Hand-over after Tuesday's visit to the packaging hall

The customer moves goods between two lines and a buffer store, with two people per shift pushing hand stackers. They want an autonomous pallet stacker forklift that fetches, carries and stacks without a driver. With similar halls behind them, I expect 300 trucks a year.

**Load:** 1,400 kg, centred 600 mm from the fork heel, with 1,600 mm of fork travel. Full load to the top within 20 s, and 100,000 such lifts in the truck's life.

**Pallets:** open-bottom, nine feet, 1,000 mm wide and up to 1,200 mm deep. The entries are 100 mm high and run from 63 to 360 mm either side of the centre line.

**Room:** at most 1.1 m wide and 1.9 m long, turning within a 1.35 m radius. Doors are 2.3 m high. Goods beside the aisles stand 1.8 m high; the truck must find its way over them, with nothing added to the building. The goods lift allows 750 kg for the empty truck.

**Travel:** at least 1.2 m/s empty and 1 m/s loaded, on smooth, dry concrete with 5 mm steps at the joints. One ramp is 10 m long at 4 %.

**Energy:** an eight-hour shift at about 15 pallets an hour, topping up between jobs. Their charging stations give 24 V and 100 A through two sprung contacts, which press on the truck's side 480 and 530 mm above the floor.

**People** walk in the same aisles. EN ISO 3691-4 applies, with stop functions to performance level d. Anyone nearby must be able to stop it and see what it is about to do.

**Cost:** €30,000 a truck ex works.

We are an ordinary industrial-truck builder: machining, sheet metal, welding, painting and assembly in house, and the trade's usual suppliers for castings, forgings, plastics, rubber, gears, hydraulics, batteries and electronics.

The designer's answer:

**Carrying 1,400 kg on a truck at most 1.1 m wide**

1. *Legs under the forks.* A counterbalanced truck must balance 1,400 kg at least 0.715 m ahead of its front axle. Its body can be only 0.75 m long, so it would weigh over 1,300 kg; the lift allows 750. Legs outside a 1,000 mm pallet, 100 mm wide each, make the truck 1.2 m wide. So the legs enter the pallet beneath the forks, at 250 mm from the centre line. The load's centre then lies almost over the load rollers.

2. *A stack of heights under 100 mm.* The rollers are 80 mm in diameter and the leg bars end 76 mm up. The lowered fork's underside is at 82 and its top at 90, 10 mm below the pallet. Two rollers per leg share a pair of rockers, so that floor steps don't put 7.5 kN on one roller. As they rock, the rollers rise into a window in the fork.

3. *Solid legs.* Each is a 100 × 50 mm bar of S355. At its root: 7.5 kN × 653 mm / 41,700 mm³ = 117 MPa. A hollow section this low would lose strength where it is scarce.

**Lifting without blinding the truck**

4. *Two-stage mast.* The navigation lidar looks out about 2.0 m up, over the goods and under the doors. A single mast would need rails above 2.1 m, always in its view. Two stages stand at 1,330 mm when lowered.

5. *Two side cylinders.* One central ram would stand before the pallet camera. Two 35 mm rams leave the middle open and push 1,924 mm² × 18 MPa = 34.6 kN; the lift asks about 30.8. Taken as a bare 35 mm rod over its full 1,849 mm, a ram buckles at 45 kN and carries 15.4.

6. *Chains double the stroke.* Each LH0866 leaf chain pulls about 7.5 kN and bears 66.7, a factor of 8.9 against the 5 that I take from EN ISO 3691-1. The rams move 800 mm, the forks 1,600.

7. *Rollers 390 mm apart.* The payload alone gives 13.73 kN × 666 mm / 390 / 2 = 11.7 kN a roller; the carriage makes it about 12.2. They run in bought S450J2 mast rails. Side rollers on shims take up welding error and wear.

8. *Forks of bent plate.* Each is a 7.94 mm channel with 19 mm ribs along its lower edges. At the heel, 4.12 kN·m × 31.3 mm / 1.27×10⁶ mm⁴ = 102 MPa; own weight and rounded corners bring about 106. The heels are bevelled and welded through, because lifts by the hundred thousand would open a plain fillet's root.

**One wheel that drives, steers and brakes**

9. *One steered drive wheel.* Two driven wheels, steered by their difference in speed, would double the traction motor, gear case, brake and inverter, and save mainly the slewing ring and a 400 W servo with its reducer. The cost aim decides against them. Turned 90°, the wheel puts the turning centre between the load rollers. The bumper's corner then sweeps √(1,004² + 350²) + 140 = 1,203 mm.

10. *Traction.* Two spur stages give 23.9:1. At 3,000 rpm the 230 mm wheel runs at 1.51 m/s. The laden ramp, with 2 % rolling drag, asks 20.4 kN × 0.06 × 0.115 m = 141 N·m. The motor gives 107 continuously and 300 at peak, enough for a 10 m ramp. Two tapered bearings carry the wheel.

11. *Steering.* With 5 kN on the wheel, friction of 0.7 and a 19 mm mean lever, turning on the spot asks about 67 N·m. A 400 W servo through 250:1 gives 279. The unit hangs on a slewing ring. Its cables rise through the ring's bore, and no cable crosses the gears.

12. *A deliberately modest brake.* Its 7 N·m become 1.45 kN at the floor, 1.4 times the laden pull of a 5 % slope, and still 1.1 times if it is 20 % under its rating. More would pitch the empty truck: its load rollers lift at about 9.81 × 149 / 513 = 2.85 m/s², from the estimated centre of mass, and at about 2.7 with the forks 100 mm up. One that is 20 % over its rating reaches, with gear and rolling drag, an estimated 2.5; from 8 N·m it would be 2.8. The casters are sprung to 300 N each, so the drive wheel keeps its grip.

**Energy and people**

13. *Lithium battery.* 24 V × 180 Ah = 4.3 kWh weighs 58 kg. In lead, at 35 Wh/kg and 80 % use, it would weigh 154 kg and take the truck to 776. Frequent topping-up suits lithium too. The charging bars stay dead until docking.

14. *Sensing.* Two 270° safety scanners stand at the front corners, above a pressure-sensitive bumper. Toward the forks look a plain obstacle lidar and two fork-tip sensors, none of them a safety device. This saves a third safety scanner; the truck therefore creeps at 0.3 m/s forks first. People walk there too, so a third must replace the plain lidar; its room behind the heels, as it is bigger, and its view while the forks enter a pallet are to be worked out. A carried pallet's middle foot would blind it, so forks first the load must ride more than 100 mm up, still at a creep, for it to look beneath. The model that follows lacks this and the stronger welds named at the end; both hold up its release, as do the lack of a rear signal that no load covers and the question whether the brake alone stops the laden truck within the scanners' view. Three stop buttons, two corner indicators and a front light serve people beside and ahead of it. None of these shows behind a load, so a signal lamp sits on the tower's back, 1,850 mm up; its halves blink with the corner indicators.

15. *Carriage wiring.* The sensor cable runs over its own pulley beside a chain sheave. An energy chain would need a wider lane in the mast.

**Making 300 a year**

- Frame, mast and carriage: laser- or plasma-cut plate and sawn bar, welded and powder coated. Plate needs no tools and takes changes.
- Gear case: sand-cast ductile iron, bored in one holding. A pattern pays at 300; a die doesn't.
- Steel gears: hobbed, case-hardened and ground. Shafts and pins: turned.
- Grey front: vacuum-formed ABS, 6 mm drawn to 4, on one cheap form. It needs draft and generous radii.
- Yellow shells: flat ABS bent hot, so they curve one way only.
- Lidar cap: injection moulded, as it needs screw wells and ribs inside.
- Bought: rails, rollers, cylinders, power pack, chains, slewing ring, motors, brake, battery, sensors and controllers.

**Assembly and service**

1. Weld the chassis with the outer mast, rail feet before side plates; ream the pivot bores afterwards.
2. Pin in the bogies, bolt on the casters, and fit the motor controllers and other electrics to the side plates and bulkhead.
3. Build the drive unit on the bench and bolt it under its shelf; add steering motor, encoder and power pack.
4. Stand in the cylinders, shim the mast rollers, lower in mast and carriage, and reeve the chains evenly.
5. Fit the upper electrical plate, isolator, charging socket and battery, then skirt, bumper, tower and shells.
6. Fit the grey front last. Two screws and four magnets hold it; behind it are the battery plug and the brake's release screws. With the shells and its strap off too, the battery slides out toward the drive end.

**Check against the brief**

- 1,400 kg at 600 mm: to be tested with the rated load.
- Fork travel: met, 1,600 mm.
- Full lift in 20 s: 14 s at the rams' 58 mm/s, which takes 1.8 kW before losses, of the pack's 2.2; to be tested.
- 100,000 lifts: missed for want of margin. The welds are estimated at 120,000, to be tested; that is only 6 % in stress, too little where a crack drops the load; the weakest welds need more section, at a weight to be worked out.
- Pallets: met. Forks span 160 to 340 mm from the centre, with tops at 90. On pallets 1,000 mm deep the tips stand out about 150.
- Width 980, length 1,697, turning radius 1,203 mm: met.
- Doors: met, 2,047 mm lowered and 2,212 at full lift.
- Seeing over 1.8 m: met when travelling, as the lidar looks out about 2.0 m up. The raised mast hides part of the rear; whether the truck still finds its place while stacking is to be tested.
- Mass: 680 kg estimated; to be weighed.
- Speed: 1.51 m/s empty, met with the drive end leading; missed forks first, at 0.3 m/s until the third scanner guards that way, and laden even then; the buyer must still be asked whether laden trucks can always lead with the drive end. Loaded speed and ramp: to be tested. Laden, 5 % is the limit.
- 5 mm steps: ±6° of rocking takes 10 mm between rollers. Climbing a step laden on the move is to be tested. From a standstill it is missed: 7.5 kN × √(40² − 35²) / 35 = 4.1 kN, where the drive peaks at 2.6. The controller must therefore back the truck off and take a run, which isn't in the model yet: at 0.3 m/s its 2,080 kg carry 94 J, and the step asks 7.5 kN × 5 mm = 38 J for each pair of rollers in turn.
- Eight-hour shift: 540 W on average without topping up; to be tested. Whether the creep forks first leaves time for 15 pallets an hour is to be worked out from the hall's distances.
- Charging: heights met, bars at 480 and 530 mm; 100 A to be tested.
- Stopping and signals for anyone nearby: missed at the fork end. The buttons face the sides and the front only. A button at the rear would sit behind the load, so the third scanner must stop travel and lift for whoever steps up there. The signal lamp on the tower's back shows over a lowered load up to about eye height; a taller or a raised one can hide it, so a further signal that no load covers, such as a light thrown on the floor, must be worked out before release.
- EN ISO 3691-4 and level d: to be assessed. The weak spots are the rear view, which is no safety function, and the laden truck's stop on the brake alone. Down the ramp, with the brake 20 % under its rating and the turning parts counted in, it slows at (1.16 + 0.41 − 0.82) kN / 2.19 t = 0.34 m/s². From 1 m/s that takes 1.5 m, and 3.1 m without the rolling drag; whether the scanners' view covers this is to be worked out.
- €30,000: not costed. The single drive, plate construction and formed covers serve it; the third safety scanner adds to the cost.

design.py (build123d, millimetres) builds the pieces and their assembly, and ends with product, the parts list, where each made piece names the folder of its shop programs. Its other words: bodies: what moves as one, the first standing still; joins: how the copies of a body hold; joints: a tree, each at 0 in the pose drawn; stops: copies that meet at the end of a range; couples: gears, screws, belts and cables; rolls: how it runs on the floor; cables: drawn only; order: each copy with the way it comes from, and how far; show: about six seconds of the product at work; along: threaded on before the wire is fixed; carries: the load of its use; yearly: how many are made in a year; spec: the ratings, loads, sizes and flows of such a product; drives: what moves each axis; tools: tool points with their payload; tolerances: datums, sizes and fits that matter, by piece. Part 1 of 6:

FILE: design.py
"""Autonomous pallet stacker: 1,400 kg, two-stage mast, 1,600 mm of lift, one steered drive wheel.

+x is the drive end, the forks point to -x, and x = 0 is the rear edge of the yellow shells.
"""

import math
from functools import cache

from build123d import *


# Stock sheet and plate
T1, T2, T3, T5, T6, T8, T10, T13, T16, T19, T25, T32 = 1.52, 1.9, 3.04, 4.76, 6.35, 7.94, 9.53, 12.7, 15.88, 19.05, 25.4, 31.75
ABS_T, FORMED_T = 4, 4  # cover sheet, and the wall that 6 mm sheet keeps in vacuum forming
PITCH = {3: 0.5, 4: 0.7, 5: 0.8, 6: 1, 8: 1.25, 10: 1.5, 12: 1.75}
CLEAR = {3: 3.4, 4: 4.5, 5: 5.5, 6: 6.6, 8: 9, 10: 11, 12: 13.5}
PRESS, SEAT, SLIP = 0.05, 0.012, 0.04  # on the shaft: interference of a press fit and of a bearing seat (m5), play of a slip fit
HOUSED = 0.02  # interference of a bearing's outer ring (N7)
SHRINK = 0.03  # interference of a gear on its shaft (H6/r6); it goes on at 150 C
LEAD_IN = 1  # chamfer where a pilot, bearing, seal, bush or pin enters its bore
EDGE_BREAK = 0.2  # brushed onto the cut edges that a hand meets, on blanks too large for the tumbler
WELD_ROOT = 2  # the face that a 45 degree bevel leaves, where a joint is welded through
COAT_ROOM = 0.2  # a side, where one powder-coated piece slips over another
X, Y, Z = Vector(1, 0, 0), Vector(0, 1, 0), Vector(0, 0, 1)
SIDES = (-1, 1)  # right, left

# Housing
HALF_W, FRONT_X, BOW_R, CORNER_R, BOW_FLAT = 410, 318, 3000, 70, 10
SKIRT_Z, SEAM_Z, DECK_Z, RIDGE_Z, SEAM_GAP = 45, 258, 1330, 1362, 2.5
CONSOLE_SUM = 1518  # x + z on the console's 45 degree plane
CONSOLE_BEVEL_Y, CONSOLE_BEVEL, RECESS_DEPTH, RECESS_Y, RECESS_Z = 385, 12, 7, 368, (1236, 1353)
COLLAR_Y, COLLAR_Z = 84, 1294  # the rim runs on round the tower's foot
FACET_Z, FACET_ANGLE = 1082, 9
WAIST = [(356, SEAM_Z + 3), (356, 266), (104, 425, 70), (104, 560, 900), (156, 1078, 70), (250, 1158, 400), (358, 1219)]  # y, z, radius
BADGE, BADGE_Z, BADGE_X = [(83, -32, 60), (138, -17, 10), (138, 25, 10), (95, 31, 60)], 335, 310
LIGHT_W, LIGHT_Z, LAMP_D, LAMP_Z = 24, (524, 910), 44, 994
FRONT_STOP_Z, FRONT_STOP_X, FRONT_STOP_D = 1161, 284, 54
SIDE_STOP, SIDE_STOP_D, SIDE_STOP_Y = (143, 1221), 46, 397
BUTTON_HOLE, SOCKET_HOLE = 22.5, 16.5  # IEC 60947-5-1 panel holes
CONTROLS = {"Start button": (140, 1262), "Key switch": (212, 1262), "Reset button": (284, 1262), "Mode switch": (280, 1308)}  # y, z
SOCKET = (212, 1308)
CONTACT_X, CONTACT_Z, CONTACT_W, CONTACT_H, CONTACT_R, CONTACT_Y = 106, 505, 138, 88, 18, (398, 412)
BAR_W, BAR_H, BAR_STEP, BAR_SCREW_X, BAR_SINK = 124, 24, 25, 36, 4
SIGNAL_Z, SIGNAL_H, SIGNAL_X, SIGNAL_Y, LENS_T = 210, 17, 75, 286, 2

# Scanner guards and bumper
GUARD_X, GUARD_Y, GUARD_SUM, GUARD_END_X, GUARD_END_Y, GUARD_Z = 288, 388, 620, 16, 80, (48, 158)
SCANNER_X, SCANNER_Y, SCANNER_W, SCANNER_Z = 296, 400, 60, (60, 104, 142)
UPPER_LIP = [(-260, 98), (-66, 124), (-44, 147), (44, 147), (66, 124), (260, 92)]  # across the corner, height
LOWER_LIP = [(-260, 78), (-66, 68), (-44, 52), (44, 52), (66, 68), (260, 68)]
UPPER_RIM = [(GUARD_END_X, 416), (215, 430), (290, 462), (355, 397), (329, 320), (324, GUARD_END_Y)]
LOWER_RIM = [(GUARD_END_X, 428), (215, 436), (300, 436), (366, 392), (342, 320), (328, GUARD_END_Y)]
BUMPER_X, BUMPER_Y, BUMPER_R, BUMPER_END, BUMPER_Z = 392, 450, 100, 26, 53  # the tube's centre line
BUMPER_TUBE, EDGE_W, EDGE_H = (20, 30, 2, 3), 30, 36
BUMPER_TAB_X, BUMPER_TAB_Y, NECK_X, NECK_Y, EDGE_LEAD = 48, 364, 304, 45, (86, 58)

# Legs and bogies
LEG_Y, LEG_W, LEG_Z, LEG_X = 250, 100, (26, 76), (-605, 70)
CHEEK_X, CHEEK_Z, CHEEK_BEND_X, CHEEK_TIP, CHEEK_ANGLE, NOSE_Z, NOSE_T = -535, 18, -790, 72, 28, 41, 16
PIVOT_X, PIVOT_Z, PIVOT_D, BUSH_D, BOGIE_STEP = -712, 45, 16, 18, 50
ROLLER_D, ROLLER_W, ROLLER_AXLE_D, ROCKER_Y = 80, 70, 20, 39.5

# Mast: Standard 1 NbV rails, and combined rollers whose side rollers are set by shims
LIFT, RAISED = 1600, 342
STROKE, INNER_UP = LIFT / 2, RAISED / 2
MAST_X, OUTER_Y = -4, 335
RAIL_W, RAIL_H, RAIL_WEB, RAIL_FLANGE, RAIL_KG_M = 103.2, 40, 7.7, 16.2, 14.8  # a track of 70.8
MAST_REAR, MAST_FRONT = MAST_X - RAIL_W / 2, MAST_X + RAIL_W / 2
MAST_ROLLER_D, MAST_ROLLER_H, MAST_STUB_D, MAST_PLAY = 70.1, 35, 35, 0.4
MAST_SHIM = 1.5  # 0 to 3 under each side roller: they take up 3 either way on a stage's width as welded, and later its wear
ROLLER_BASE = 390  # 12.2 kN a roller at the rated load: 800 MPa on the track, and 895 with a quarter more; S450 bears 1,040 for good
MAST_STEP = RAIL_WEB + MAST_PLAY + MAST_ROLLER_H + MAST_SHIM
INNER_Y, ROLLER_PLATE_Y = OUTER_Y - MAST_STEP - T8, OUTER_Y - 2 * MAST_STEP - T8
INNER_Z, MAST_ROLLER_Z = (98, 1328), (116, 116 + ROLLER_BASE)  # lowered, with the inner mast's and the carriage's rollers level
ROLLER_LUG_R, ROLLER_PAD = 28, (90, 90)
LUG_ROOT_R, LUG_ROOT_DROP = 20, 10  # the fillet behind the carriage's upper roller, and the room that it needs under the head plate
PORTAL_Y, PORTAL_BAR, PORTAL_TOP_BAR = 272, 36, 19
PORTAL_Z, PORTAL_TIE, FLAG_Y, FLAG_Z = 550, 80, 291, (484, 510)  # the limit switches see a flag beside the upper roller, where the mast can't sway
RAM_X, RAM_Y, RAM_D, BARREL_D, BARREL_Z, SPIGOT_D = 10, 183, 35, 50, 1090, 20
SHEAVE_Z, CHAIN_R, SHEAVE_W, SHEAVE_PIN_D, PULLEY_Y = 1233, 60, 36, 25, -120
CHAIN_W, CHAIN_DEPTH, CHAIN_PIN_D = 28, 12, 5.08  # leaf chain ISO 4347 LH0866: over its pins, its plates' depth, its pins
CHAIN_GROOVE_W = CHAIN_W + 2  # between a sheave's flanges, clear of the pins' heads
SHEAVE_BEARING_D, SHEAVE_BEARING_W = 62, 17  # two 6305 in each sheave
YOKE_W, YOKE_GAP, YOKE_Z, SHIM_T = 50, 38.5, 1144, 1
PIN_SPARE, PIN_SHIM = 2, 1.5  # the pins' length over the yoke, and the shim, chosen from 0 to 3, that takes up what the welded yoke leaves of it
ANCHOR_L, TAKE_UP = 90, 45  # each chain can be shortened by 2.4 % of its length
EYE_X, EYE_Y = 24, 376  # grade 8 eyes, which bear 1,600 kg each, pulled straight up from a spreader
TOP_SCREW_X = 87

# Carriage and forks, lowered
HEEL_X, FORK_L, FORK_W, FORK_H, FORK_TOP, FORK_BEND_R = -116, 1150, 180, 55, 90, 2 * T8
FORK_NOSE, FORK_NOSE_W, FORK_TAPER, FORK_TIP_H, FORK_RELIEF = 110, 100, 280, 49, 8
FORK_WINDOW, SOLE_L = (190, 84), 240  # the bogie rocks up into the window; elsewhere the lowered fork is 6 over the leg
RAMP_L, RAMP_ANGLE = 70, 9  # the tip lies 11 mm under the fork's top
CARRIAGE_BACK_X, HEEL_PLATE_W, HEEL_PLATE_Z = HEEL_X + T19, FORK_W + 10, 170
CARRIAGE_X, CARRIAGE_Y, SHOULDER_Z, CARRIAGE_Z = CARRIAGE_BACK_X + T32, LEG_Y + HEEL_PLATE_W / 2, (322, 425), 509
HEEL_BEVEL, TOE_ROOT_R = 8, 4  # the weld groove between heel plate and carriage plate, and the corners of their arch
CHAIN_LUG_Z, OVERTRAVEL = 200, 20
RIB_L, RIB_Y, RIB_TAPER, RIB_TIP_W = 750, LEG_W / 2 + 5, 400, 17  # the ribs narrow so as to pass the legs' cheeks; 106 MPa at the heel under the rated load
TIP_SENSOR_X, TIP_SENSOR_H, PALLET_SENSOR, JUNCTION = HEEL_X - FORK_L + FORK_NOSE, 32, (-106, 108), (PULLEY_Y, 240)

# Chassis
FOOT_Z, FOOT_X, FOOT_Y, FOOT_BLOCK_W, BLOCK_H = LEG_Z[1] + T19, (-59, LEG_X[1]), 150, 40, 35
CROSS_BAR_X, REAR_SCANNER_L = (-53, -38), 48  # the scanner stays 15 mm behind the heels
REAR_SCANNER_Z, SCAN_ARCH = (52, 86, 112), (60, 120)  # its beam passes over the legs, the foot plates and the lowered forks, and through an arch in the carriage plate
SIDE_Y, SIDE_X, SIDE_EAR_Z = OUTER_Y + T13, (-30, 280), 1180
BULKHEAD_X = 88
WALL_X = BULKHEAD_X + T6  # the bulkhead's front face
CASTER_X, CASTER_Y, CASTER_H, CASTER_D, CASTER_W, CASTER_TRAIL, CASTER_BOLTS = 185, 285, 175, 125, 50, 30, (105, 60)
BATTERY_Z, BATTERY_W, BATTERY_H, STRAP_Z = 722, 560, 370, 960
BAY_R, BAY_X, BAY_Z = 181, MAST_FRONT + 5, 102  # the guard round the steered drive
SHELL_BLOCK_Z, SKIRT_LUG_Z, COVER_SCREW_Y, SKIRT_FOOT = (320, 780, 1280), (140, 235), 394, (258, 222)
FACE_X = SIDE_X[1] + T8  # the front of the shelves, their tabs and the battery strap, on which the covers are fixed
MAGNET_D, MAGNET_H, PANEL_BLOCK_Y, CONSOLE_BLOCK = 25, 7, 45, (134, 1302)
SHELL_BLOCK, SHELL_PEGS, SHELF_NOSE = (25, 20, 40), [(205, 600), (205, 1085)], (FACE_X, 200)
STRIP_T, STRIP = 3, [(88, 421, 40), (330, 268, 8), (346, 268, 4), (346, 307, 4), (140, 437, 60), (140, 560, 900), (185, 1070, 8), (88, 1070, 8)]  # y, z, radius
LUG_SCREW_Y, LUG_Y, LUG_H, LUG_HOLE, TAB_RISE = 78, (66, 97, 132), 30, 8.5, 19

# Drive unit, with x and y from the steering axis
STEER_X, WHEEL_D, WHEEL_W, RIM_D = 125, 230, 75, 180
FIRST, SECOND, STEERING = (1.5, 19, 93), (2, 17, 83), (2.5, 18, 90)  # module, pinion teeth, wheel teeth
BACKLASH, STEER_REDUCER = 0.12, 50
AXLE_Z = WHEEL_D / 2
COUNTER_Z = AXLE_Z + SECOND[0] * (SECOND[1] + SECOND[2]) / 2
MOTOR_Z = COUNTER_Z + FIRST[0] * (FIRST[1] + FIRST[2]) / 2
CASE_Y, FLOOR_Y, JOINT_Y, COVER_Y, CASE_TOP, CASE_WALL = 42, 58, 112, 112 + T16, 400, 9
ROOM_R, ROOM_TOP, CAST_STOCK, DRAFT = (89, 76, 52), 366, 2, 1.2  # round the wheel gear, the counter gear and the motor pinion
CASE_BOLTS = [(s * x, z) for s in SIDES for x, z in ((49, 30), (98, 115), (85, 225), (68, 305), (54, 388))]
CASE_DOWELS, FILLER, BREATHER = [(-12, 383), (91, 170)], (45, 160), (-36, 355)
CASE_HANGERS = [(s * 32, y) for s in SIDES for y in (60, 94)]
SPINDLE_PCD, MOTOR_PCD, BRAKE_PCD, WHEEL_PCD, MOTOR_PILOT, SPINDLE_PILOT = 102, 100, 94, 72, 60, 76
MOTOR_D, MOTOR_SHAFT_D, BRAKE_SHAFT_D, BRAKE_D, BRAKE_T = 125, 14, 12, 110, 38
BRAKE_SEAT_Y, BRAKE_SEAT_D = JOINT_Y + 15, BRAKE_D + 4  # faced, and masked from the coating
RING_Z, RING_H, RING_TEETH_H, RING_PCD, HUB_PCD, RING_BORE, HUB_PILOT, HUB_PILOT_H = CASE_TOP + T19, 36, 30, 190, 120, 80, 95, 4
SHELF_Z = RING_Z + RING_H
SHELF_TOP = SHELF_Z + T19
PINION_R, PINION_ANGLE, PEG_R, PEG_ANGLE, HOME_ANGLE, LUG_R = STEERING[0] * (STEERING[1] + STEERING[2]) / 2, 44, 131, 71, 88, 140
REDUCER_BOLT, REDUCER_PILOT, REDUCER_H, SERVO_BOLT, ENCODER_BOLT = 36, 56, 100, 25, 40

# Tower
TOWER_X, TOWER_SEAM_X, TOWER_W, TOWER_Z = (WALL_X, 198), 125, 140, (1190, 1905)
TOWER_BOLTS = [(s * 42, z) for s in SIDES for z in (1220, 1305)]
CAP_X, CAP_W, CAP_TOP_W, CAP_Z, CAP_WALL, CAP_SCREW_Y, CAP_SLEEVE_D = (90, 219), 170, 120, (1905, 1965), 3, 64, 8
LIDAR_X, LIDAR_D, LIDAR_H, LIDAR_PLATE_T = 156, 103, 72, T10
SCREEN_X, SCREEN_W, SCREEN_Z, BEZEL, SCREEN_CUTOUT = 256, 348, (1385, 1672), (298, 228), (262, 192)
SCREEN_SIDE_SCREWS = [(216, 1425), (216, 1647)]
SPEAKER_X, SPEAKER_Z, SPEAKER_CHAMFER, SPEAKER_SCREWS = 216, 1746, 18, [(182, 1702), (182, 1883)]
CAMERA_Z, LIP_Z, SIDE_ANTENNA = (1700, 1786), 1312, (-155, 1435)
CAMERA_W, CAMERA_T = 110, 18
REAR_LAMP_Z, REAR_LAMP_LEAD_Y = 1850, -30  # over a lowered load up to about eye height; its lead keeps clear of the lidar's

# Equipment: its wall, its place along it and up, its width, height and depth, its studs and sockets
EQUIPMENT = {
    "Traction inverter": ("left", 190, 320, 150, 180, 55, 5, 4),
    "Pump controller": ("right", 135, 302, 90, 170, 50, 6, 5),
    "Steering drive": ("right", 232, 304, 84, 192, 45, 5, 6),
    "Steering fuse": ("right", 232, 422, 84, 30, 25, 2, 0),
    "Charge contactor": ("bay", 215, 620, 90, 64, 60, 2, 1),
    "Main fuse": ("plate", -35, 1146, 110, 36, 30, 3, 0),
    "Main contactor": ("plate", 90, 1148, 104, 60, 55, 3, 1),
    "Isolator": ("outside", 185, 1140, 84, 60, 45, 2, 2),
    "Minus bar": ("plate", -145, 1148, 90, 64, 20, 6, 0),
    "Converter": ("plate", -265, 1150, 120, 60, 40, 0, 8),
    "Safety controller": ("plate", -274, 1234, 104, 88, 45, 0, 15),
    "Navigation computer": ("plate", 246, 1200, 156, 120, 40, 0, 12),
    "Network switch": ("plate", 120, 1234, 88, 88, 28, 0, 7),
    "Precharge unit": ("bay", 210, 1304, 96, 36, 28, 0, 3),
    "Logic fuses": ("bay", -240, 1304, 108, 36, 24, 0, 4),
    "Safety drive module": ("bay", 205, 545, 92, 64, 30, 0, 6),
    "Charge socket": ("outside", 155, 690, 96, 44, 62, 2, 1),
}
PLATE_Y, PLATE_Z, BASE_T, EAR = 330, (1115, 1280), 4, 7
PLATE_SCREWS = [(s * y, z) for s in SIDES for y, z in ((196, 1124), (214, 1272))]
IO_BOARD, IO_BOARD_AT, BOARD_T, SPACER_H = (116, 84), (-145, 1234), 1.6, 10
LIGHT_BOARD, LIGHT_BOARD_Z, LIGHT_SCREWS = (44, 500), 770, [(-15, -232), (15, -80), (-15, 70), (15, 196)]
DIFFUSER_W, DIFFUSER_H, DIFFUSER_T = 52, 520, 8
PACK_X, PACK_Y, PACK_Z, PACK_BOLT, TIE_BOLT, HOSE_X, HOSE_Z = 224, -155, 602, 40, 40, 22, 520
PORT_Y, FITTING, FITTING_L, TEE_L = RAM_Y - 32, 18, 10, 28  # ISO 8434-1 12L cone studs, M18 x 1.5
IO_PLUGS = {"supply": (-38, 30), "bus": (-19, 30), "carriage": (4, 30), "upper limit": (24, 30), "lower limit": (41, 30), "charge": (-19, -30), "light": (0, -30), "right indicator": (19, -30), "left indicator": (38, -30), "signal lamp": (-38, -30)}
LIGHT_PLUG = (-12, -75)  # JST XH
KNOB, KNOB_D, KNOB_L = EQUIPMENT["Isolator"][1:3], 28, 28  # the isolator is worked from the left side, through the shell
SENSING = 2  # gap of the inductive switches, which reach 4; set by their threads
WIRE_X, WIRE_Z, LIMIT_Y, GLAND, TENSIONER_Z = -25, 590, 284, (-70, 697), 740
LIMIT_Z = (sum(FLAG_Z) / 2, sum(FLAG_Z) / 2 + STROKE)

# The load
PALLET_X, PALLET_W, PALLET_DECK, PALLET_FOOT_W = (-1094, HEEL_X), 1000, 40, 125
PALLET_FOOT = 100  # the entry height of EN 13698, which the truck asks of its pallets: 10 mm over the lowered forks
BOX_X, BOX_W, BOX_H = (-1015, -232), 840, 702


# ---------------------------------------------------------------- features used throughout

def spot(at, way=Z, x=None):
    """A place whose z points along way."""
    return Location(Plane(origin=at, z_dir=way, x_dir=x))


def polar(r, angle, centre=(0, 0)):
    return centre[0] + r * math.cos(math.radians(angle)), centre[1] + r * math.sin(math.radians(angle))


def circle_of(d, count, start=0, centre=(0, 0)):
    return [polar(d / 2, start + 360 * k / count, centre) for k in range(count)]


def corners(w, h, centre=(0, 0)):
    return [(centre[0] + s * w / 2, centre[1] + t * h / 2) for s in SIDES for t in SIDES]


def both_sides(half):
    """An outline from its half on the positive side of the first coordinate."""
    return [*half, *[(-p[0], *p[1:]) for p in reversed(half) if p[0]]]


def path(points, closed=False):
    """Lines through (u, v) or (u, v, corner radius)."""
    at = [Vector(*p[:2]) for p in points]
    ends, edges = [], []
    for k, p in enumerate(points):
        if len(p) < 3 or not p[2]:
            ends.append((at[k], at[k]))
            continue
        a, b = (at[k - 1] - at[k]).normalized(), (at[(k + 1) % len(at)] - at[k]).normalized()
        half = math.acos(a.dot(b)) / 2
        ends.append((at[k] + a * (p[2] / math.tan(half)), at[k] + b * (p[2] / math.tan(half))))
        edges.append(Edge.make_three_point_arc(ends[k][0], at[k] + (a + b).normalized() * (p[2] / math.sin(half) - p[2]), ends[k][1]))
    edges += [Edge.make_line(a[1], b[0]) for a, b in zip(ends, ends[1:] + ends[:closed]) if (a[1] - b[0]).length > 1e-6]
    return Wire.combine(edges)[0]


def outline(points, plane=Plane.XY):
    """A sketch face on the plane, facing along its normal."""
    face = Face(path(points, closed=True))
    return plane * (face if face.normal_at().Z > 0 else -face)


def folded(points, t, r, plane=Plane.XY):
    """The section of a bent sheet: points follow one face, the metal lies to their left, r is the inside radius."""
    at = [Vector(*p) for p in points]
    ways = [(b - a).normalized() for a, b in zip(at, at[1:])]
    near, far = [], []
    for k, p in enumerate(at):
        a, b = ways[max(k - 1, 0)], ways[min(k, len(ways) - 1)]
        turn = a.cross(b).Z
        q = p + Z.cross(a + b) * (t / (1 + a.dot(b)))
        radii = (0, 0) if abs(turn) < 1e-9 else (r + t, r) if turn > 0 else (r, r + t)
        near.append((p.X, p.Y, radii[0]))
        far.append((q.X, q.Y, radii[1]))
    return outline(near + far[::-1], plane)


def across_x(x):
    return Plane.YZ.offset(x)


def across_y(y):
    """Sketch coordinates are x and z; the normal points to -y."""
    return Plane.XZ.offset(-y)


def block(x, y, z, mode=Mode.ADD):
    """A box between pairs of coordinates; a single number is a width about 0."""
    spans = [sorted(s) if isinstance(s, tuple) else (-s / 2, s / 2) for s in (x, y, z)]
    with Locations(tuple(sum(s) / 2 for s in spans)):
        Box(*(s[1] - s[0] for s in spans), mode=mode)


def boss(d, at, way, length, mode=Mode.ADD):
    with Locations(spot(at, way)):
        Cylinder(d / 2, length, align=(Align.CENTER, Align.CENTER, Align.MIN), mode=mode)


def bore(d, points, way, depth):
    with Locations(*[spot(p, way) for p in points]):
        Cylinder(d / 2, depth, align=(Align.CENTER, Align.CENTER, Align.MIN), mode=Mode.SUBTRACT)


def holes(d, points, t):
    """Through a plate that lies on z = 0."""
    bore(d, [(*p, 0) for p in points], Z, t)


def tapped(d, points, way, depth):
    """Blind threads, with the tap drill three pitches deeper."""
    core = d - PITCH[d]
    bore(d, points, way, depth)
    bore(round(core + 0.01, 1), points, way, depth + 3 * PITCH[d])


def countersunk(d, points, way, depth):
    """For ISO 10642 heads."""
    bore(CLEAR[d], points, way, depth)
    with Locations(*[spot(p, way) for p in points]):
        Cone(1.12 * d, d / 2, 0.62 * d, align=(Align.CENTER, Align.CENTER, Align.MIN), mode=Mode.SUBTRACT)


def lead_in(d, points, way):
    with Locations(*[spot(p, way) for p in points]):
        Cone(d / 2 + LEAD_IN, d / 2, LEAD_IN, align=(Align.CENTER, Align.CENTER, Align.MIN), mode=Mode.SUBTRACT)


def turned(profile, mode=Mode.ADD):
    """Revolves (diameter, z) points about z."""
    revolve(outline([(p[0] / 2, *p[1:]) for p in profile], Plane.XZ), Axis.Z, mode=mode)


def ring(outside, inside, z0, z1):
    return [(inside, z0), (outside, z0), (outside, z1), (inside, z1)]


def skin(wire, way):
    """The surface that a wire sweeps."""
    return Shell([Face.extrude(edge, way) for edge in wire.edges()])


def sheet_of(surface, t, toward):
    """Sheet of thickness t on a trimmed surface, with square-cut edges; toward gives the side at a point."""
    slabs = [Solid.thicken(f, t if f.normal_at().dot(toward(f.center())) > 0 else -t) for f in surface.faces()]
    return slabs[0].fuse(*slabs[1:]).clean() if slabs[1:] else slabs[0]


def edges_between(part, *forms):
    """The edges along which the skins of these solids meet."""
    return [e for e in part.edges() if all(any(shell.distance_to(e.position_at(0.5)) < 0.01 for shell in form.shells()) for form in forms)]


def deburred(blank, t, bare=lambda at: True):
    """A piece of sheet t thick, with the edges of its outline and its windows broken where they lie bare."""
    with BuildPart() as part:
        add(blank)
        rims = [f for f in part.faces() if any(e.geom_type == GeomType.LINE and abs(e.length - t) < 0.005 * t for e in f.edges())]
        flats = {e for f in part.faces() if f not in rims for e in f.edges()}
        chamfer([e for f in rims if bare(f.center()) for e in f.edges() if e in flats and not e.is_closed], EDGE_BREAK)
    return part.part


def teeth(module, count, z=0):
    """A 20 degree involute spur gear's face, one tooth on +x."""
    pitch, alpha = module * count / 2, math.radians(20)
    base, tip, root = pitch * math.cos(alpha), pitch + module, pitch - 1.25 * module
    involute = lambda r: math.tan(a := math.acos(min(base / r, 1))) - a
    half = lambda r: (math.pi * module / 2 - BACKLASH) / (2 * pitch) + involute(pitch) - involute(r)
    at = lambda r, a: Vector(r * math.cos(a), r * math.sin(a), z)
    low, edges = max(base, root), []
    for k in range(count):
        a, after = 2 * math.pi * k / count, 2 * math.pi * (k + 1) / count
        for s in SIDES:
            edges.append(Edge.make_three_point_arc(*[at(r, a + s * half(r)) for r in (low, (low + tip) / 2, tip)]))
            if low > root:
                edges.append(Edge.make_line(at(root, a + s * half(low)), at(low, a + s * half(low))))
        edges.append(Edge.make_line(at(tip, a - half(tip)), at(tip, a + half(tip))))
        edges.append(Edge.make_line(at(root, a + half(low)), at(root, after - half(low))))
    return Face(Wire.combine(edges)[0])


# ---------------------------------------------------------------- covers

BOW_X = FRONT_X - BOW_R
BOW_ANGLE = math.degrees(math.asin((HALF_W - CORNER_R) / math.hypot(BOW_R - CORNER_R, BOW_FLAT)) - math.atan2(BOW_FLAT, BOW_R - CORNER_R))
CORNER = polar(BOW_FLAT, BOW_ANGLE + 90, polar(BOW_R - CORNER_R, BOW_ANGLE, (BOW_X, 0)))
CONSOLE_UP = Vector(1, 0, 1).normalized()
INWARD = lambda p: Vector(100 - p.X, -p.Y / 2, 0)
OUTWARD = lambda p: -INWARD(p)


def bow(y, inset=0):
    """x of the bowed front."""
    return BOW_X + math.sqrt((BOW_R - inset) ** 2 - y * y)


def plan(inset=0):
    """The housing seen from above: side, corner, bowed front, corner, side."""
    r, edges = CORNER_R - inset, []
    nose = polar(BOW_R - inset, BOW_ANGLE, (BOW_X, 0))
    for s in SIDES:
        a, b, c, d, e = [Vector(x, s * y) for x, y in (nose, *[polar(r, t, CORNER) for t in (BOW_ANGLE, 45, 90)], (0, HALF_W - inset))]
        edges += [Edge.make_line(a, b), Edge.make_three_point_arc(b, c, d), Edge.make_line(d, e)]
    return Wire.combine([*edges, Edge.make_three_point_arc((nose[0], -nose[1]), (FRONT_X - inset, 0), nose)])[0]


def plan_face(inset):
    return Face(Wire.combine([*plan(inset).edges(), Edge.make_line((0, inset - HALF_W), (0, HALF_W - inset))])[0])


def slot(w, h, r, centre, plane):
    return outline([(*p, r) for p in ((centre[0] - w / 2, centre[1] - h / 2), (centre[0] + w / 2, centre[1] - h / 2), (centre[0] + w / 2, centre[1] + h / 2), (centre[0] - w / 2, centre[1] + h / 2))], plane)


def console(y, z, depth=RECESS_DEPTH):
    """A place on the console, depth under its rim."""
    return spot((CONSOLE_SUM - depth * math.sqrt(2) - z, y, z), CONSOLE_UP, Y)


def ease(form, floor, rim_r, floor_r):
    """Rounds the recess whose floor passes through a point."""
    bottom = min(form.faces(), key=lambda f: f.distance_to(floor))
    edges = [e for f in form.faces() if f != bottom and set(f.edges()) & set(bottom.edges()) for e in f.edges()]
    fillet([e for e in edges if e.distance_to(bottom) > 1], rim_r)
    fillet(min(form.faces(), key=lambda f: f.distance_to(floor)).edges(), floor_r)


def front_form(inset):
    """The solid under the grey moulding's outer face, or under its inner face (the forming tool)."""
    top, lean, back = CONSOLE_SUM - inset * math.sqrt(2), math.tan(math.radians(FACET_ANGLE)), 120
    facet = FRONT_X + lean * FACET_Z - inset * math.hypot(1, lean)
    brow = (top - facet) / (1 - lean)
    grow = lambda angle: inset * math.tan(math.radians(angle / 2))
    with BuildPart() as form:
        extrude(outline([(back, SEAM_Z - 10), (facet - lean * (SEAM_Z - 10), SEAM_Z - 10), (top - brow, brow, 14 - inset), (back, top - back)], Plane.XZ), HALF_W + 10, both=True)
        boss(2 * (BOW_R - inset), (BOW_X, 0, 0), Z, 1500, Mode.INTERSECT)
        rim, edge = Plane(console(0, RECESS_Z[0], inset)).shift_origin(Vector(CONSOLE_SUM - RECESS_Z[0], 0, RECESS_Z[0]) - CONSOLE_UP * inset), CONSOLE_BEVEL_Y - grow(CONSOLE_BEVEL)
        for s in SIDES:  # the rim falls away to the shells
            wedge = [(s * edge, 0), (s * (edge + 50), -50 * math.tan(math.radians(CONSOLE_BEVEL))), (s * (edge + 50), 5), (s * edge, 5)]
            extrude(outline(wedge, Plane(rim.origin, Y, Y.cross(CONSOLE_UP))), 300, both=True, mode=Mode.SUBTRACT)
        g, long = grow(30), (RECESS_Z[1] - RECESS_Z[0]) * math.sqrt(2)
        collar = [(COLLAR_Y - g, long + g, 22 + g), (COLLAR_Y - g, (COLLAR_Z - RECESS_Z[0]) * math.sqrt(2) + g, 12 - g)]
        extrude(outline(both_sides([(RECESS_Y + g, -g, 60 + g), (RECESS_Y + g, long + g, 22 + g), *collar]), rim), -RECESS_DEPTH, taper=60, mode=Mode.SUBTRACT)
        g = grow(30) + 3
        extrude(Pos(0, 0, BADGE_Z) * (across_x(BADGE_X - inset) * Face(outline(both_sides(BADGE)).outer_wire().offset_2d(g))), 12, dir=X, taper=-60, mode=Mode.SUBTRACT)
        with Locations(spot((FRONT_STOP_X - inset, 0, FRONT_STOP_Z), X)):
            Cone(FRONT_STOP_D / 2 + grow(65), FRONT_STOP_D / 2 + grow(65) + 40 / math.tan(math.radians(65)), 40, align=(Align.CENTER, Align.CENTER, Align.MIN), mode=Mode.SUBTRACT)
        ease(form, console(200, 1290, RECESS_DEPTH + inset).position, 14 - inset, 8 + inset)
        ease(form, (BADGE_X - inset, 0, BADGE_Z), 14 - inset, 8 + inset)
        ease(form, (FRONT_STOP_X - inset, 0, FRONT_STOP_Z), 9 - inset, 5 + inset)
    return form.part


def moulding_outline():
    """The grey moulding's trim line, seen from the front."""
    notch = TOWER_W / 2 + 3
    return both_sides([*WAIST, (HALF_W - 1, 1238, 62), (HALF_W - 1, 1346, 6), (372, RIDGE_Z, 20), (notch, RIDGE_Z), (notch, 1301, 6)])


@cache
def make_front_moulding():
    """Console, facet and centre panel in one vacuum forming."""
    outer, inner = front_form(0), front_form(FORMED_T)
    with BuildPart() as part:
        add(outer)
        add(inner, mode=Mode.SUBTRACT)
        extrude(outline(moulding_outline(), Plane.YZ), FRONT_X + 10, mode=Mode.INTERSECT)
        extrude(slot(LIGHT_W, LIGHT_Z[1] - LIGHT_Z[0], LIGHT_W / 2, (0, sum(LIGHT_Z) / 2), across_x(FRONT_X)), -10, mode=Mode.SUBTRACT)
        bore(LAMP_D, [(FRONT_X, 0, LAMP_Z)], -X, 10)
        bore(BUTTON_HOLE, [(FRONT_STOP_X, 0, FRONT_STOP_Z)], -X, 10)
        bore(BUTTON_HOLE, [console(*p).position for p in CONTROLS.values()], -CONSOLE_UP, 10)
        bore(SOCKET_HOLE, [console(*SOCKET).position], -CONSOLE_UP, 10)
    return part.part


def shell(side):
    """A yellow shell: ABS sheet, cut flat and bent hot over a form."""
    top = CONSOLE_SUM - 14
    edge = [(y + SEAM_GAP, z - SEAM_GAP / 2 * (z > FACET_Z / 2), *r) for y, z, *r in WAIST[1:]]
    with BuildPart() as scrap:
        extrude(outline([(side * y, *p) for y, *p in [(-500, 0), (edge[0][0] + 10, 0), (edge[0][0] + 10, SEAM_Z + 2), *edge[1:], (edge[-1][0], 1500), (-500, 1500)]], Plane.YZ), FRONT_X + 10)
        extrude(outline([(-5, DECK_Z), (146, DECK_Z), (top - 1342, 1342), (top - 1150, 1150), (top - 1150, 1500), (-5, 1500)], Plane.XZ), HALF_W + 5, both=True)
        boss(SIDE_STOP_D, (SIDE_STOP[0], side * (HALF_W - 10), SIDE_STOP[1]), side * Y, 20)
        if side < 0:
            extrude(slot(CONTACT_W + 2, CONTACT_H + 2, CONTACT_R + 1, (CONTACT_X, CONTACT_Z), across_y(-HALF_W)), 10, both=True)
        else:
            boss(SIDE_STOP_D, (KNOB[0], HALF_W - 10, KNOB[1]), Y, 20)
            x, z, w, h = EQUIPMENT["Charge socket"][1:5]
            extrude(slot(w - 4 * EAR + 4, h + 4, 6, (x, z), across_y(HALF_W)), 10, both=True)
    surface = skin(Pos(0, 0, SEAM_Z + 3) * plan(), Z * (RIDGE_Z - SEAM_Z)).cut(scrap.part)
    with BuildPart() as part:
        add(sheet_of(surface, ABS_T, INWARD))
    return part.part


@cache
def make_right_shell():
    return shell(-1)


@cache
def make_left_shell():
    return shell(1)


def seam_strip(side):
    """Bonded behind a shell's front edge, which it doubles; the moulding laps over it."""
    with BuildPart() as area:
        extrude(outline([(side * y, *p) for y, *p in STRIP], Plane.YZ), FRONT_X)
    surface = skin(Pos(0, 0, SEAM_Z) * plan(ABS_T), Z * (RIDGE_Z - SEAM_Z)).intersect(area.part)
    with BuildPart() as part:
        add(sheet_of(Compound(surface.faces()), STRIP_T, INWARD))
    return part.part


@cache
def make_right_seam_strip():
    return seam_strip(-1)


@cache
def make_left_seam_strip():
    return seam_strip(1)


@cache
def make_shell_lug():
    """Bonded to the seam strip, and screwed to the chassis through a hole that leaves room to set the seam."""
    foot, web, tip = LUG_Y
    line = [*[(bow(y, ABS_T + STRIP_T + T2), y) for y in (tip, web)], (FACE_X, web), (FACE_X, foot)]
    with BuildPart() as part:
        extrude(folded(line, T2, T2), LUG_H / 2, both=True)
        bore(LUG_HOLE, [(FACE_X, LUG_SCREW_Y, 0)], X, T2)
    return part.part


def corner_plane(side):
    """Stands across the scanner's corner; its normal lies along the diagonal."""
    return Plane((SCANNER_X, side * SCANNER_Y, 0), (1, -side, 0), (-1, -1, 0) if side > 0 else (1, -1, 0))


def signal_zone(side, more):
    """The band round a corner that an indicator takes."""
    h = SIGNAL_H / 2 + more
    with BuildPart() as zone:
        block((SIGNAL_X - more, FRONT_X + 20), (side * (SIGNAL_Y - more), side * (HALF_W + 20)), (SIGNAL_Z - h, SIGNAL_Z + h))
    return zone.part


@cache
def skirt_blank():
    with BuildPart() as scrap:
        for s in SIDES:
            with BuildPart(mode=Mode.PRIVATE) as mouth:
                extrude(outline([(-260, 0), *[(w, z + T3 + 1.2) for w, z in UPPER_LIP], (260, 0)], corner_plane(s)), 400, both=True)
                block((GUARD_END_X - 1, 500), (s * (GUARD_END_Y - 1), s * 500), (0, 200), Mode.INTERSECT)
            with BuildPart(mode=Mode.PRIVATE) as windows:
                add(signal_zone(s, -2))
                block(900, (s * (HALF_W - CORNER_R - 5), s * (HALF_W - CORNER_R + 12)), 900, Mode.SUBTRACT)  # a web behind the lens
            add([mouth.part, windows.part])
    surface = skin(Pos(0, 0, SKIRT_Z) * plan(T3), Z * (SEAM_Z - SKIRT_Z)).cut(scrap.part)
    with BuildPart() as part:
        add(sheet_of(surface, T3, OUTWARD))
    return part.part


@cache
def make_skirt():
    """The guards are welded into its mouths, and the lenses cover its windows."""
    return deburred(skirt_blank(), T3, lambda at: at.X < T3 or not SKIRT_Z + T3 < at.Z < SEAM_Z - T3)


def guard_wall_line(side):
    return [(x, side * y) for x, y in ((GUARD_END_X, GUARD_Y), (GUARD_SUM - GUARD_Y, GUARD_Y), (GUARD_X, GUARD_SUM - GUARD_X), (GUARD_X, GUARD_END_Y))]


def guard_lip(side, section, rim, toward):
    """A lip above or below the scan plane, stepped round the scanner."""
    line = corner_plane(side) * path([section[0], *[(*p, 2 * T3 if k in (0, 3) else T3) for k, p in enumerate(section[1:-1])], section[-1]])
    diagonal = Vector(1, side, 0).normalized()
    with BuildPart() as area:
        extrude(outline([*[(x, side * y) for x, y in rim], *[(*p, r) for p, r in zip(guard_wall_line(side)[::-1], (5, 0, 0, 5))]]), 200)
    surface = skin(Pos(diagonal * -300) * line, diagonal * 400).intersect(area.part)
    with BuildPart() as part:
        add(sheet_of(Compound(surface.faces()), T3, lambda p: toward))
    return part.part


def deburred_lip(blank, side):
    """A lip with its rim broken from bend to bend; its back is welded to the guard wall."""
    wall = Wire.make_polygon(guard_wall_line(side), close=False)
    rims = [f for f in blank.faces().filter_by(GeomType.PLANE) if any(abs(e.length - T3) < 0.005 * T3 for e in f.edges()) and wall.distance_to(tuple(f.center())[:2]) > T3]
    with BuildPart() as part:
        add(blank)
        with BuildPart(mode=Mode.SUBTRACT):
            for rim, edge in [(f, e) for f in rims for e in f.edges() if e.length > 3 * T3]:
                with BuildSketch(Plane(edge @ 0.5, rim.normal_at(), edge % 0.5)):
                    RegularPolygon(EDGE_BREAK, 4)
                extrude(amount=edge.length / 2 - 2 * EDGE_BREAK, both=True)
    return part.part


def upper_lip(side):
    return guard_lip(side, UPPER_LIP, UPPER_RIM, Z)


def lower_lip(side):
    return guard_lip(side, LOWER_LIP, LOWER_RIM, -Z)


def scanner_place(side):
    return spot((SCANNER_X, side * SCANNER_Y, 0), Z, (1, side, 0))


SCANNER_BACK = (SCANNER_X + SCANNER_Y - GUARD_SUM) / math.sqrt(2)
SCANNER_SCREWS = [(s * 20, 132) for s in SIDES]


def guard_wall(side):
    """The back of the scan slot, turned out to shut both its ends; it carries the scanner."""
    x, y = GUARD_END_X - 1, GUARD_END_Y - 1
    line = [(x, side * (HALF_W - T3 - 1)), (x, side * GUARD_Y), *guard_wall_line(side)[1:3], (GUARD_X, side * y), (bow(y, T3 + 1), side * y)]
    with BuildPart() as part:
        extrude(folded(line[::-side], T3, T3, Plane.XY.offset(GUARD_Z[0])), GUARD_Z[1] - GUARD_Z[0])
        on_wall = lambda v, z: (scanner_place(side) * Pos(-SCANNER_BACK, v, z)).position
        bore(CLEAR[4], [on_wall(*p) for p in SCANNER_SCREWS], (-1, -side, 0), T3)
        bore(14, [on_wall(0, 132)], (-1, -side, 0), T3)
        if side > 0:
            bore(8, [(EDGE_LEAD[0], GUARD_Y, EDGE_LEAD[1])], -Y, T3)
    return part.part


@cache
def make_right_upper_lip():
    return deburred_lip(upper_lip(-1), -1)


@cache
def make_left_upper_lip():
    return deburred_lip(upper_lip(1), 1)


@cache
def make_right_lower_lip():
    return deburred_lip(lower_lip(-1), -1)


@cache
def make_left_lower_lip():
    return deburred_lip(lower_lip(1), 1)


@cache
def make_right_guard_wall():
    return deburred(guard_wall(-1), T3)


@cache
def make_left_guard_wall():
    return deburred(guard_wall(1), T3)


APRON = [Vector(*p) for p in LOWER_RIM[-2:]]
APRON_H = LOWER_LIP[-1][1] - T3 - GUARD_Z[0]


@cache
def make_guard_apron():
    """Shuts the gap under the lower lip, toward the bumper."""
    with BuildPart() as part:
        block((APRON[0] - APRON[1]).length - 10, APRON_H, (0, T3))
    return part.part


def signal_band(side, inset, t, more):
    surface = skin(Pos(0, 0, SKIRT_Z) * plan(inset), Z * (SEAM_Z - SKIRT_Z)).intersect(signal_zone(side, more))
    with BuildPart() as part:
        add(sheet_of(Compound(surface.faces()).moved(Pos(0, 0, -SIGNAL_Z)), t, OUTWARD))
    return part.part


@cache
def make_indicator_lens():
    return signal_band(1, 0, LENS_T, 0)


@cache
def make_indicator():
    return signal_band(1, T3 + 5, 5, 5)


@cache
def make_badge():
    with BuildPart() as part:
        extrude(outline(both_sides(BADGE)), T1)
    return part.part


def bumper_line(out=0):
    x, y = BUMPER_X + out, BUMPER_Y + out
    return path([(BUMPER_END, -y), (x, -y, BUMPER_R + out), (x, y, BUMPER_R + out), (BUMPER_END, y)])


@cache
def make_bumper_tube():
    w, h, wall, r = BUMPER_TUBE
    with BuildPart() as part:
        with BuildSketch(Plane((BUMPER_END, -BUMPER_Y, 0), Y, X)):
            RectangleRounded(w, h, r)
            RectangleRounded(w - 2 * wall, h - 2 * wall, r - wall, mode=Mode.SUBTRACT)
        sweep(path=bumper_line())
        bore(6, [(EDGE_LEAD[0], BUMPER_Y + w / 2, EDGE_LEAD[1] - BUMPER_Z)], -Y, w)
    return part.part


@cache
def make_safety_edge():
    near, far, h = -BUMPER_Y - BUMPER_TUBE[0] / 2, -BUMPER_Y - BUMPER_TUBE[0] / 2 - EDGE_W, EDGE_H / 2
    with BuildPart() as part:
        sweep(outline([(near, -h), (near, h), (far, h, 15), (far, -h, 15)], across_x(BUMPER_END)), bumper_line())
    return part.part


# ---------------------------------------------------------------- tower

TOWER_MID = sum(TOWER_X) / 2
SCREEN_MID = sum(SCREEN_Z) / 2
SCREEN_BACK_X = TOWER_X[1] + T2
SPEAKER_Y = TOWER_W / 2 + COAT_ROOM + T2
SCREEN_MOUNTS = corners(90, 200, (0, SCREEN_MID))
BEZEL_SCREWS = corners(SCREEN_CUTOUT[0] + 18, SCREEN_CUTOUT[1] - 30, (0, SCREEN_MID))
SPEAKER_MOUNTS = [(s * 36, SPEAKER_Z) for s in SIDES]
CAMERA_MOUNTS = [(0, sum(CAMERA_Z) / 2 + s * 50) for s in SIDES]
REAR_LAMP_MOUNTS = [(s * 50, REAR_LAMP_Z) for s in SIDES]
CAP_ANTENNA = (208, 74)


@cache
def make_tower_back():
    w = TOWER_W / 2
    with BuildPart() as part:
        extrude(folded([(TOWER_SEAM_X, w), (TOWER_X[0], w), (TOWER_X[0], -w), (TOWER_SEAM_X, -w)], T3, T3, Plane.XY.offset(TOWER_Z[0])), TOWER_Z[1] - TOWER_Z[0])
        bore(CLEAR[10], [(TOWER_X[0], *p) for p in TOWER_BOLTS], X, T3)
        bore(4, [(TOWER_X[0], *p) for p in CAMERA_MOUNTS + REAR_LAMP_MOUNTS], X, T3)
        bore(16, [(TOWER_X[0], 0, sum(CAMERA_Z) / 2), (TOWER_X[0], REAR_LAMP_LEAD_Y, REAR_LAMP_Z)], X, T3)
    return part.part


@cache
def make_tower_front():
    w = TOWER_W / 2
    with BuildPart() as part:
        extrude(folded([(TOWER_SEAM_X, -w), (TOWER_X[1], -w), (TOWER_X[1], w), (TOWER_SEAM_X, w)], T3, T3, Plane.XY.offset(TOWER_Z[0])), TOWER_Z[1] - TOWER_Z[0])
        bore(5, [(TOWER_X[1], *p) for p in SCREEN_MOUNTS], -X, T3)
        bore(4, [(TOWER_X[1], *p) for p in SPEAKER_MOUNTS], -X, T3)
        bore(52, [(TOWER_X[1], 0, z) for z in (SPEAKER_Z, SCREEN_MID)], -X, T3)
        for s in SIDES:
            bore(5, [(x, s * w, z) for x, z in SPEAKER_SCREWS], -s * Y, T3)
    return part.part


@cache
def make_tower_nut_plate():
    with BuildPart() as part:
        extrude(slot(116, 120, 5, (0, (TOWER_BOLTS[0][1] + TOWER_BOLTS[1][1]) / 2), Plane.XY), T13)
        holes(10, TOWER_BOLTS, T13)
    return part.part


@cache
def make_tower_top():
    with BuildPart() as part:
        extrude(slot(CAP_X[1] - CAP_X[0] - 2 * CAP_WALL - 2, CAP_W - 2 * CAP_WALL - 2, 4, (sum(CAP_X) / 2, 0), Plane.XY), T6)
        holes(6, CAP_SCREWS, T6)
        holes(4, [CAP_ANTENNA], T6)
        holes(84, [(TOWER_MID, 0)], T6)
    return part.part


@cache
def make_drip_lip():
    with BuildPart() as part:
        extrude(outline([(0, -TOWER_W / 2), (15, -TOWER_W / 2, 5), (15, TOWER_W / 2, 5), (0, TOWER_W / 2)]), T3)
    return part.part


CAP_SCREWS = [(LIDAR_X, s * CAP_SCREW_Y) for s in SIDES]
LIDAR_DOWELS, LIDAR_LEAD_X = [(0, s * 44.5) for s in SIDES], -32  # from the lidar's axis
CAP_SEAT, WELL_D, CAP_DRAFT = CAP_Z[0] + T6, 15, 1.5
CAP_ROOT_R, WELL_WALL = CAP_WALL / 2, 2

def cap_form(inset, r):
    """The solid under the cap's outer face, or under its inner one; its edges are rounded by r."""
    lean, low, top = math.tan(math.radians(CAP_DRAFT)), CAP_Z[0] - 10, CAP_Z[1] - inset
    w, knee = CAP_W / 2 - inset, CAP_Z[0] + 9 - inset / 4
    with BuildPart() as form:
        extrude(outline(both_sides([(w + 10 * lean, low), (w - 9 * lean, knee, 12 - inset), (CAP_TOP_W / 2 - 0.65 * inset, top)]), across_x(CAP_X[0] - 1)), CAP_X[1] - CAP_X[0] + 2)
        ends = [(x + s * (inset + (z - CAP_Z[0]) * lean), z) for x, s, z in ((CAP_X[0], 1, low), (CAP_X[1], -1, low), (CAP_X[1], -1, top), (CAP_X[0], 1, top))]
        extrude(outline(ends, Plane.XZ), CAP_W, both=True, mode=Mode.INTERSECT)
        fillet([e for e in form.edges() if e.center().Z > low + 1 and (e.center().Z > top - 0.01 or abs(e.center().X - sum(CAP_X) / 2) > 20)], r)
        split(bisect_by=Plane.XY.offset(CAP_Z[0]))
    return form.part


def wells(d, z, r):
    """The screw wells from z up, rounded by r at their floors."""
    with BuildPart() as form:
        with Locations(*[(*p, z) for p in CAP_SCREWS]):
            Cone(d / 2, d / 2 + 60 * math.tan(math.radians(1)), 60, align=(Align.CENTER, Align.CENTER, Align.MIN))
        fillet(form.edges().group_by(Axis.Z)[0], r)
    return form.part


@cache
def cap_room():
    """The hollow under the cap, round its screw wells and ribs."""
    inside, bosses = cap_form(CAP_WALL, CAP_ROOT_R), wells(WELL_D + 2 * WELL_WALL, CAP_SEAT, CAP_ROOT_R + WELL_WALL)
    with BuildPart() as room:
        add(inside)
        add(bosses, mode=Mode.SUBTRACT)
        fillet(edges_between(room, inside, bosses), CAP_ROOT_R)
        for s in SIDES:
            section = [(s * 25 + u, z) for u, z in ((-0.9, CAP_Z[1] - 14), (0.9, CAP_Z[1] - 14), (1.1, CAP_Z[1]), (-1.1, CAP_Z[1]))]
            rib = extrude(outline(section, Plane.YZ), CAP_X[1], mode=Mode.SUBTRACT)
            fillet([e for e in edges_between(room, inside, rib) if e.center().Z > section[0][1] + 1], CAP_WALL / 4)
    return room.part


@cache
def make_lidar_cap():
    """Moulded; it sits over the tower's top plate."""
    outside, pockets = cap_form(0, 4), wells(WELL_D, CAP_SEAT + CAP_WALL, CAP_ROOT_R)
    with BuildPart() as part:
        add(outside)
        add(cap_room(), mode=Mode.SUBTRACT)
        add(pockets, mode=Mode.SUBTRACT)
        fillet(edges_between(part, outside, pockets), CAP_ROOT_R)
        bore(CAP_SLEEVE_D, [(*p, CAP_SEAT) for p in CAP_SCREWS] + [(LIDAR_X, 0, CAP_Z[1] - CAP_WALL)], Z, CAP_WALL)
        bore(16, [(LIDAR_X + LIDAR_LEAD_X, 0, CAP_Z[1])], -Z, CAP_WALL)
        bore(4.2, [(LIDAR_X, y, CAP_Z[1]) for x, y in LIDAR_DOWELS], -Z, CAP_WALL)
    return part.part


@cache
def make_lidar_plate():
    with BuildPart() as part:
        turned(ring(LIDAR_D, CLEAR[6], 0, LIDAR_PLATE_T))
        holes(16, [(LIDAR_LEAD_X, 0)], LIDAR_PLATE_T)
        holes(4, LIDAR_DOWELS, LIDAR_PLATE_T)
    return part.part


@cache
def make_speaker_cover():
    w, c = SPEAKER_Y, SPEAKER_CHAMFER
    line = [(TOWER_SEAM_X + 3, -w), (SPEAKER_X - c, -w), (SPEAKER_X, c - w), (SPEAKER_X, w - c), (SPEAKER_X - c, w), (TOWER_SEAM_X + 3, w)]
    with BuildPart() as part:
        extrude(folded(line, T2, T2, Plane.XY.offset(SCREEN_Z[1] + 1)), TOWER_Z[1] - SCREEN_Z[1] - 2)
        with BuildSketch(Plane((SPEAKER_X, 0, SPEAKER_Z), Y, X)):  # grille
            for r, start, span in ((32, 0, 50), (32, 90, 50), (32, 180, 50), (32, 270, 50), *[(19, 45 + 90 * k, 56) for k in range(4)]):
                SlotArc(Edge.make_circle(r, start_angle=start - span / 2, end_angle=start + span / 2), 5)
            Circle(5)
        extrude(amount=-T2, mode=Mode.SUBTRACT)
        for s in SIDES:
            bore(CLEAR[5], [(x, s * w, z) for x, z in SPEAKER_SCREWS], -s * Y, T2)
    return part.part


@cache
def screen_case_blank():
    """A pan, open to the back."""
    w, h, back, relief = SCREEN_W / 2, (SCREEN_Z[1] - SCREEN_Z[0]) / 2, SCREEN_BACK_X, 2 * T2 + 0.5
    with BuildPart() as part:
        extrude(folded([(back, -w), (SCREEN_X, -w), (SCREEN_X, w), (back, w)], T2, T2, Plane.XY.offset(SCREEN_MID)), h - relief, both=True)
        extrude(folded([(back, SCREEN_Z[0]), (SCREEN_X, SCREEN_Z[0]), (SCREEN_X, SCREEN_Z[1]), (back, SCREEN_Z[1])], T2, T2, Plane.XZ), w - relief, both=True)
        extrude(slot(*SCREEN_CUTOUT, 3, (0, SCREEN_MID), across_x(SCREEN_X)), -T2, mode=Mode.SUBTRACT)
        bore(CLEAR[4], [(SCREEN_X, *p) for p in BEZEL_SCREWS], -X, T2)
        for s in SIDES:
            bore(CLEAR[5], [(x, s * w, z) for x, z in SCREEN_SIDE_SCREWS], -s * Y, T2)
    return part.part


@cache
def make_screen_case():
    return deburred(screen_case_blank(), T2)


@cache
def screen_back_blank():
    w = SCREEN_W / 2 - T2 - COAT_ROOM
    with BuildPart() as part:
        extrude(folded([(228, w), (TOWER_X[1], w), (TOWER_X[1], -w), (228, -w)], T3, T3, Plane.XY.offset(SCREEN_Z[0] + T2 + 0.5)), SCREEN_Z[1] - SCREEN_Z[0] - 2 * T2 - 1)
        bore(CLEAR[5], [(TOWER_X[1], *p) for p in SCREEN_MOUNTS], X, T3)
        bore(52, [(TOWER_X[1], 0, SCREEN_MID)], X, T3)
        bore(4, [(TOWER_X[1], *SIDE_ANTENNA)], X, T3)
        for s in SIDES:
            bore(5, [(x, s * w, z) for x, z in SCREEN_SIDE_SCREWS], -s * Y, T3)
    return part.part


@cache
def make_screen_back():
    return deburred(screen_back_blank(), T3)


# ---------------------------------------------------------------- legs and bogies

@cache
def make_leg():
    with BuildPart() as part:
        block(LEG_X, LEG_W, LEG_Z)
        chamfer(part.edges().filter_by(Axis.X, reverse=True), EDGE_BREAK)  # the sawn ends
    return part.part


def cheek(side):
    """One side of a leg's nose."""
    tip = polar(CHEEK_TIP, 180 + CHEEK_ANGLE, (CHEEK_BEND_X, LEG_W / 2))
    line = [(x, side * y) for x, y in (tip, (CHEEK_BEND_X, LEG_W / 2), (CHEEK_X, LEG_W / 2))]
    nose = Plane((CHEEK_BEND_X, side * LEG_W / 2, 0), (*polar(1, 180 + side * CHEEK_ANGLE), 0), (*polar(1, 90 + side * CHEEK_ANGLE), 0))
    with BuildPart() as part:
        extrude(folded(line[::side], T10, 22, Plane.XY.offset(CHEEK_Z)), LEG_Z[1] - CHEEK_Z)
        extrude(outline([(8, CHEEK_Z), (CHEEK_TIP, CHEEK_Z), (CHEEK_TIP, NOSE_Z)], nose), 2 * T10, both=True, mode=Mode.SUBTRACT)
        extrude(outline([(LEG_X[0] - 25, CHEEK_Z), (CHEEK_X, CHEEK_Z), (CHEEK_X, LEG_Z[0] + 6)], Plane.XZ), LEG_W, both=True, mode=Mode.SUBTRACT)
        bore(BUSH_D, [(PIVOT_X, 0, PIVOT_Z)], side * Y, LEG_W)
        lead_in(BUSH_D, [(PIVOT_X, side * (LEG_W / 2 + T10), PIVOT_Z)], -side * Y)
    return part.part


@cache
def make_right_cheek():
    return deburred(cheek(-1), T10)


@cache
def make_left_cheek():
    return deburred(cheek(1), T10)


NOSE_X, NOSE_Y = polar(CHEEK_TIP, 180 + CHEEK_ANGLE, (CHEEK_BEND_X, LEG_W / 2))
NOSE_BACK_Y = NOSE_Y + NOSE_T * math.tan(math.radians(CHEEK_ANGLE))


@cache
def make_nose_block():
    with BuildPart() as part:
        extrude(outline([(0, -NOSE_Y), (NOSE_T, -NOSE_BACK_Y), (NOSE_T, NOSE_BACK_Y), (0, NOSE_Y)]), LEG_Z[1] - NOSE_Z)
    return part.part


ROLLER_DROP = PIVOT_Z - ROLLER_D / 2
AXLE_END_D = 16
ROLLER_AXLE = [(0, -ROCKER_Y - 9), (AXLE_END_D - 1, -ROCKER_Y - 9), (AXLE_END_D + PRESS, -ROCKER_Y - 8.5), (AXLE_END_D + PRESS, -ROCKER_Y), (ROLLER_AXLE_D - 1, -ROCKER_Y), (ROLLER_AXLE_D, 0.5 - ROCKER_Y)]
ROLLER_AXLE += [(d, -z) for d, z in reversed(ROLLER_AXLE)]
PIVOT_END, PIVOT_SLOT = LEG_W / 2 + T10, (3.2, 2)  # flush with the cheeks; a driver's slot lies in line with its cross holes
PIVOT_PIN = [(0, -PIVOT_END), (PIVOT_D - 2, -PIVOT_END), (PIVOT_D - SLIP, 1 - PIVOT_END), (PIVOT_D - SLIP, PIVOT_END - 1), (PIVOT_D - 2, PIVOT_END), (0, PIVOT_END)]
ROLLER_SPACER = ring(27, ROLLER_AXLE_D + 0.2, 0, ROCKER_Y - ROLLER_W / 2)
ROLL_PIN_D, ROCKER_H = 5, 36


@cache
def make_rocker():
    with BuildPart() as part:
        extrude(slot(2 * BOGIE_STEP + ROCKER_H, ROCKER_H + ROLLER_DROP, 16, (0, -ROLLER_DROP / 2), Plane.XY), T10)
        holes(AXLE_END_D, [(s * BOGIE_STEP, -ROLLER_DROP) for s in SIDES], T10)
        holes(PIVOT_D, [(0, 0)], T10)
        bore(ROLL_PIN_D, [(0, ROCKER_H / 2, T10 / 2)], -Y, ROCKER_H + ROLLER_DROP)
    return part.part


@cache
def make_roller_axle():
    with BuildPart() as part:
        turned(ROLLER_AXLE)
    return part.part


@cache
def make_roller_spacer():
    with BuildPart() as part:
        turned(ROLLER_SPACER)
    return part.part


@cache
def make_pivot_pin():
    with BuildPart() as part:
        turned(PIVOT_PIN)
        bore(ROLL_PIN_D, [(PIVOT_D / 2, 0, s * (ROCKER_Y + T10 / 2)) for s in SIDES], -X, PIVOT_D)
        block(PIVOT_D, PIVOT_SLOT[0], (PIVOT_END - PIVOT_SLOT[1], PIVOT_END), Mode.SUBTRACT)
    return part.part


# ---------------------------------------------------------------- chassis

CASTER_TOP = CASTER_H + T13
DECK_UNDER = DECK_Z - T3
CHAIN_FRONT, CHAIN_REAR = RAM_X + CHAIN_R, RAM_X - CHAIN_R
REDUCER, ENCODER = [polar(PINION_R, s * PINION_ANGLE, (STEER_X, 0)) for s in (1, -1)]
PEGS = [polar(PEG_R, s * PEG_ANGLE, (STEER_X, 0)) for s in SIDES]
HOME_SWITCHES = [polar(PEG_R, s * HOME_ANGLE, (STEER_X, 0)) for s in SIDES]
HUB_BOLTS = circle_of(HUB_PCD, 6, 30, (STEER_X, 0))
ENCODER_SCREWS = [(ENCODER[0], ENCODER[1] + s * ENCODER_BOLT) for s in SIDES]
WIRE_SCREWS = [(WIRE_X, s * 50) for s in SIDES]
TEE_Y, TENSIONER_Y = TEE_L - PORT_Y, PULLEY_Y - 18
TENSIONER_SCREWS = [(TENSIONER_Y, TENSIONER_Z + z) for z in (-28, -8)]
REAR_SCANNER_SCREWS = [(s * 34, 62) for s in SIDES]
PACK_SCREWS = [(PACK_Y, PACK_Z + s * PACK_BOLT) for s in SIDES]
RACEWAY, RACEWAY_X, RACEWAY_Y, LEAD_WAY = (160, 43, 13), 182, (298, 305), (STEER_X + 4, 0)
LEAD_WAY_D, PILOT_BORE, PEG_D = 64, REDUCER_PILOT + 0.15, 18
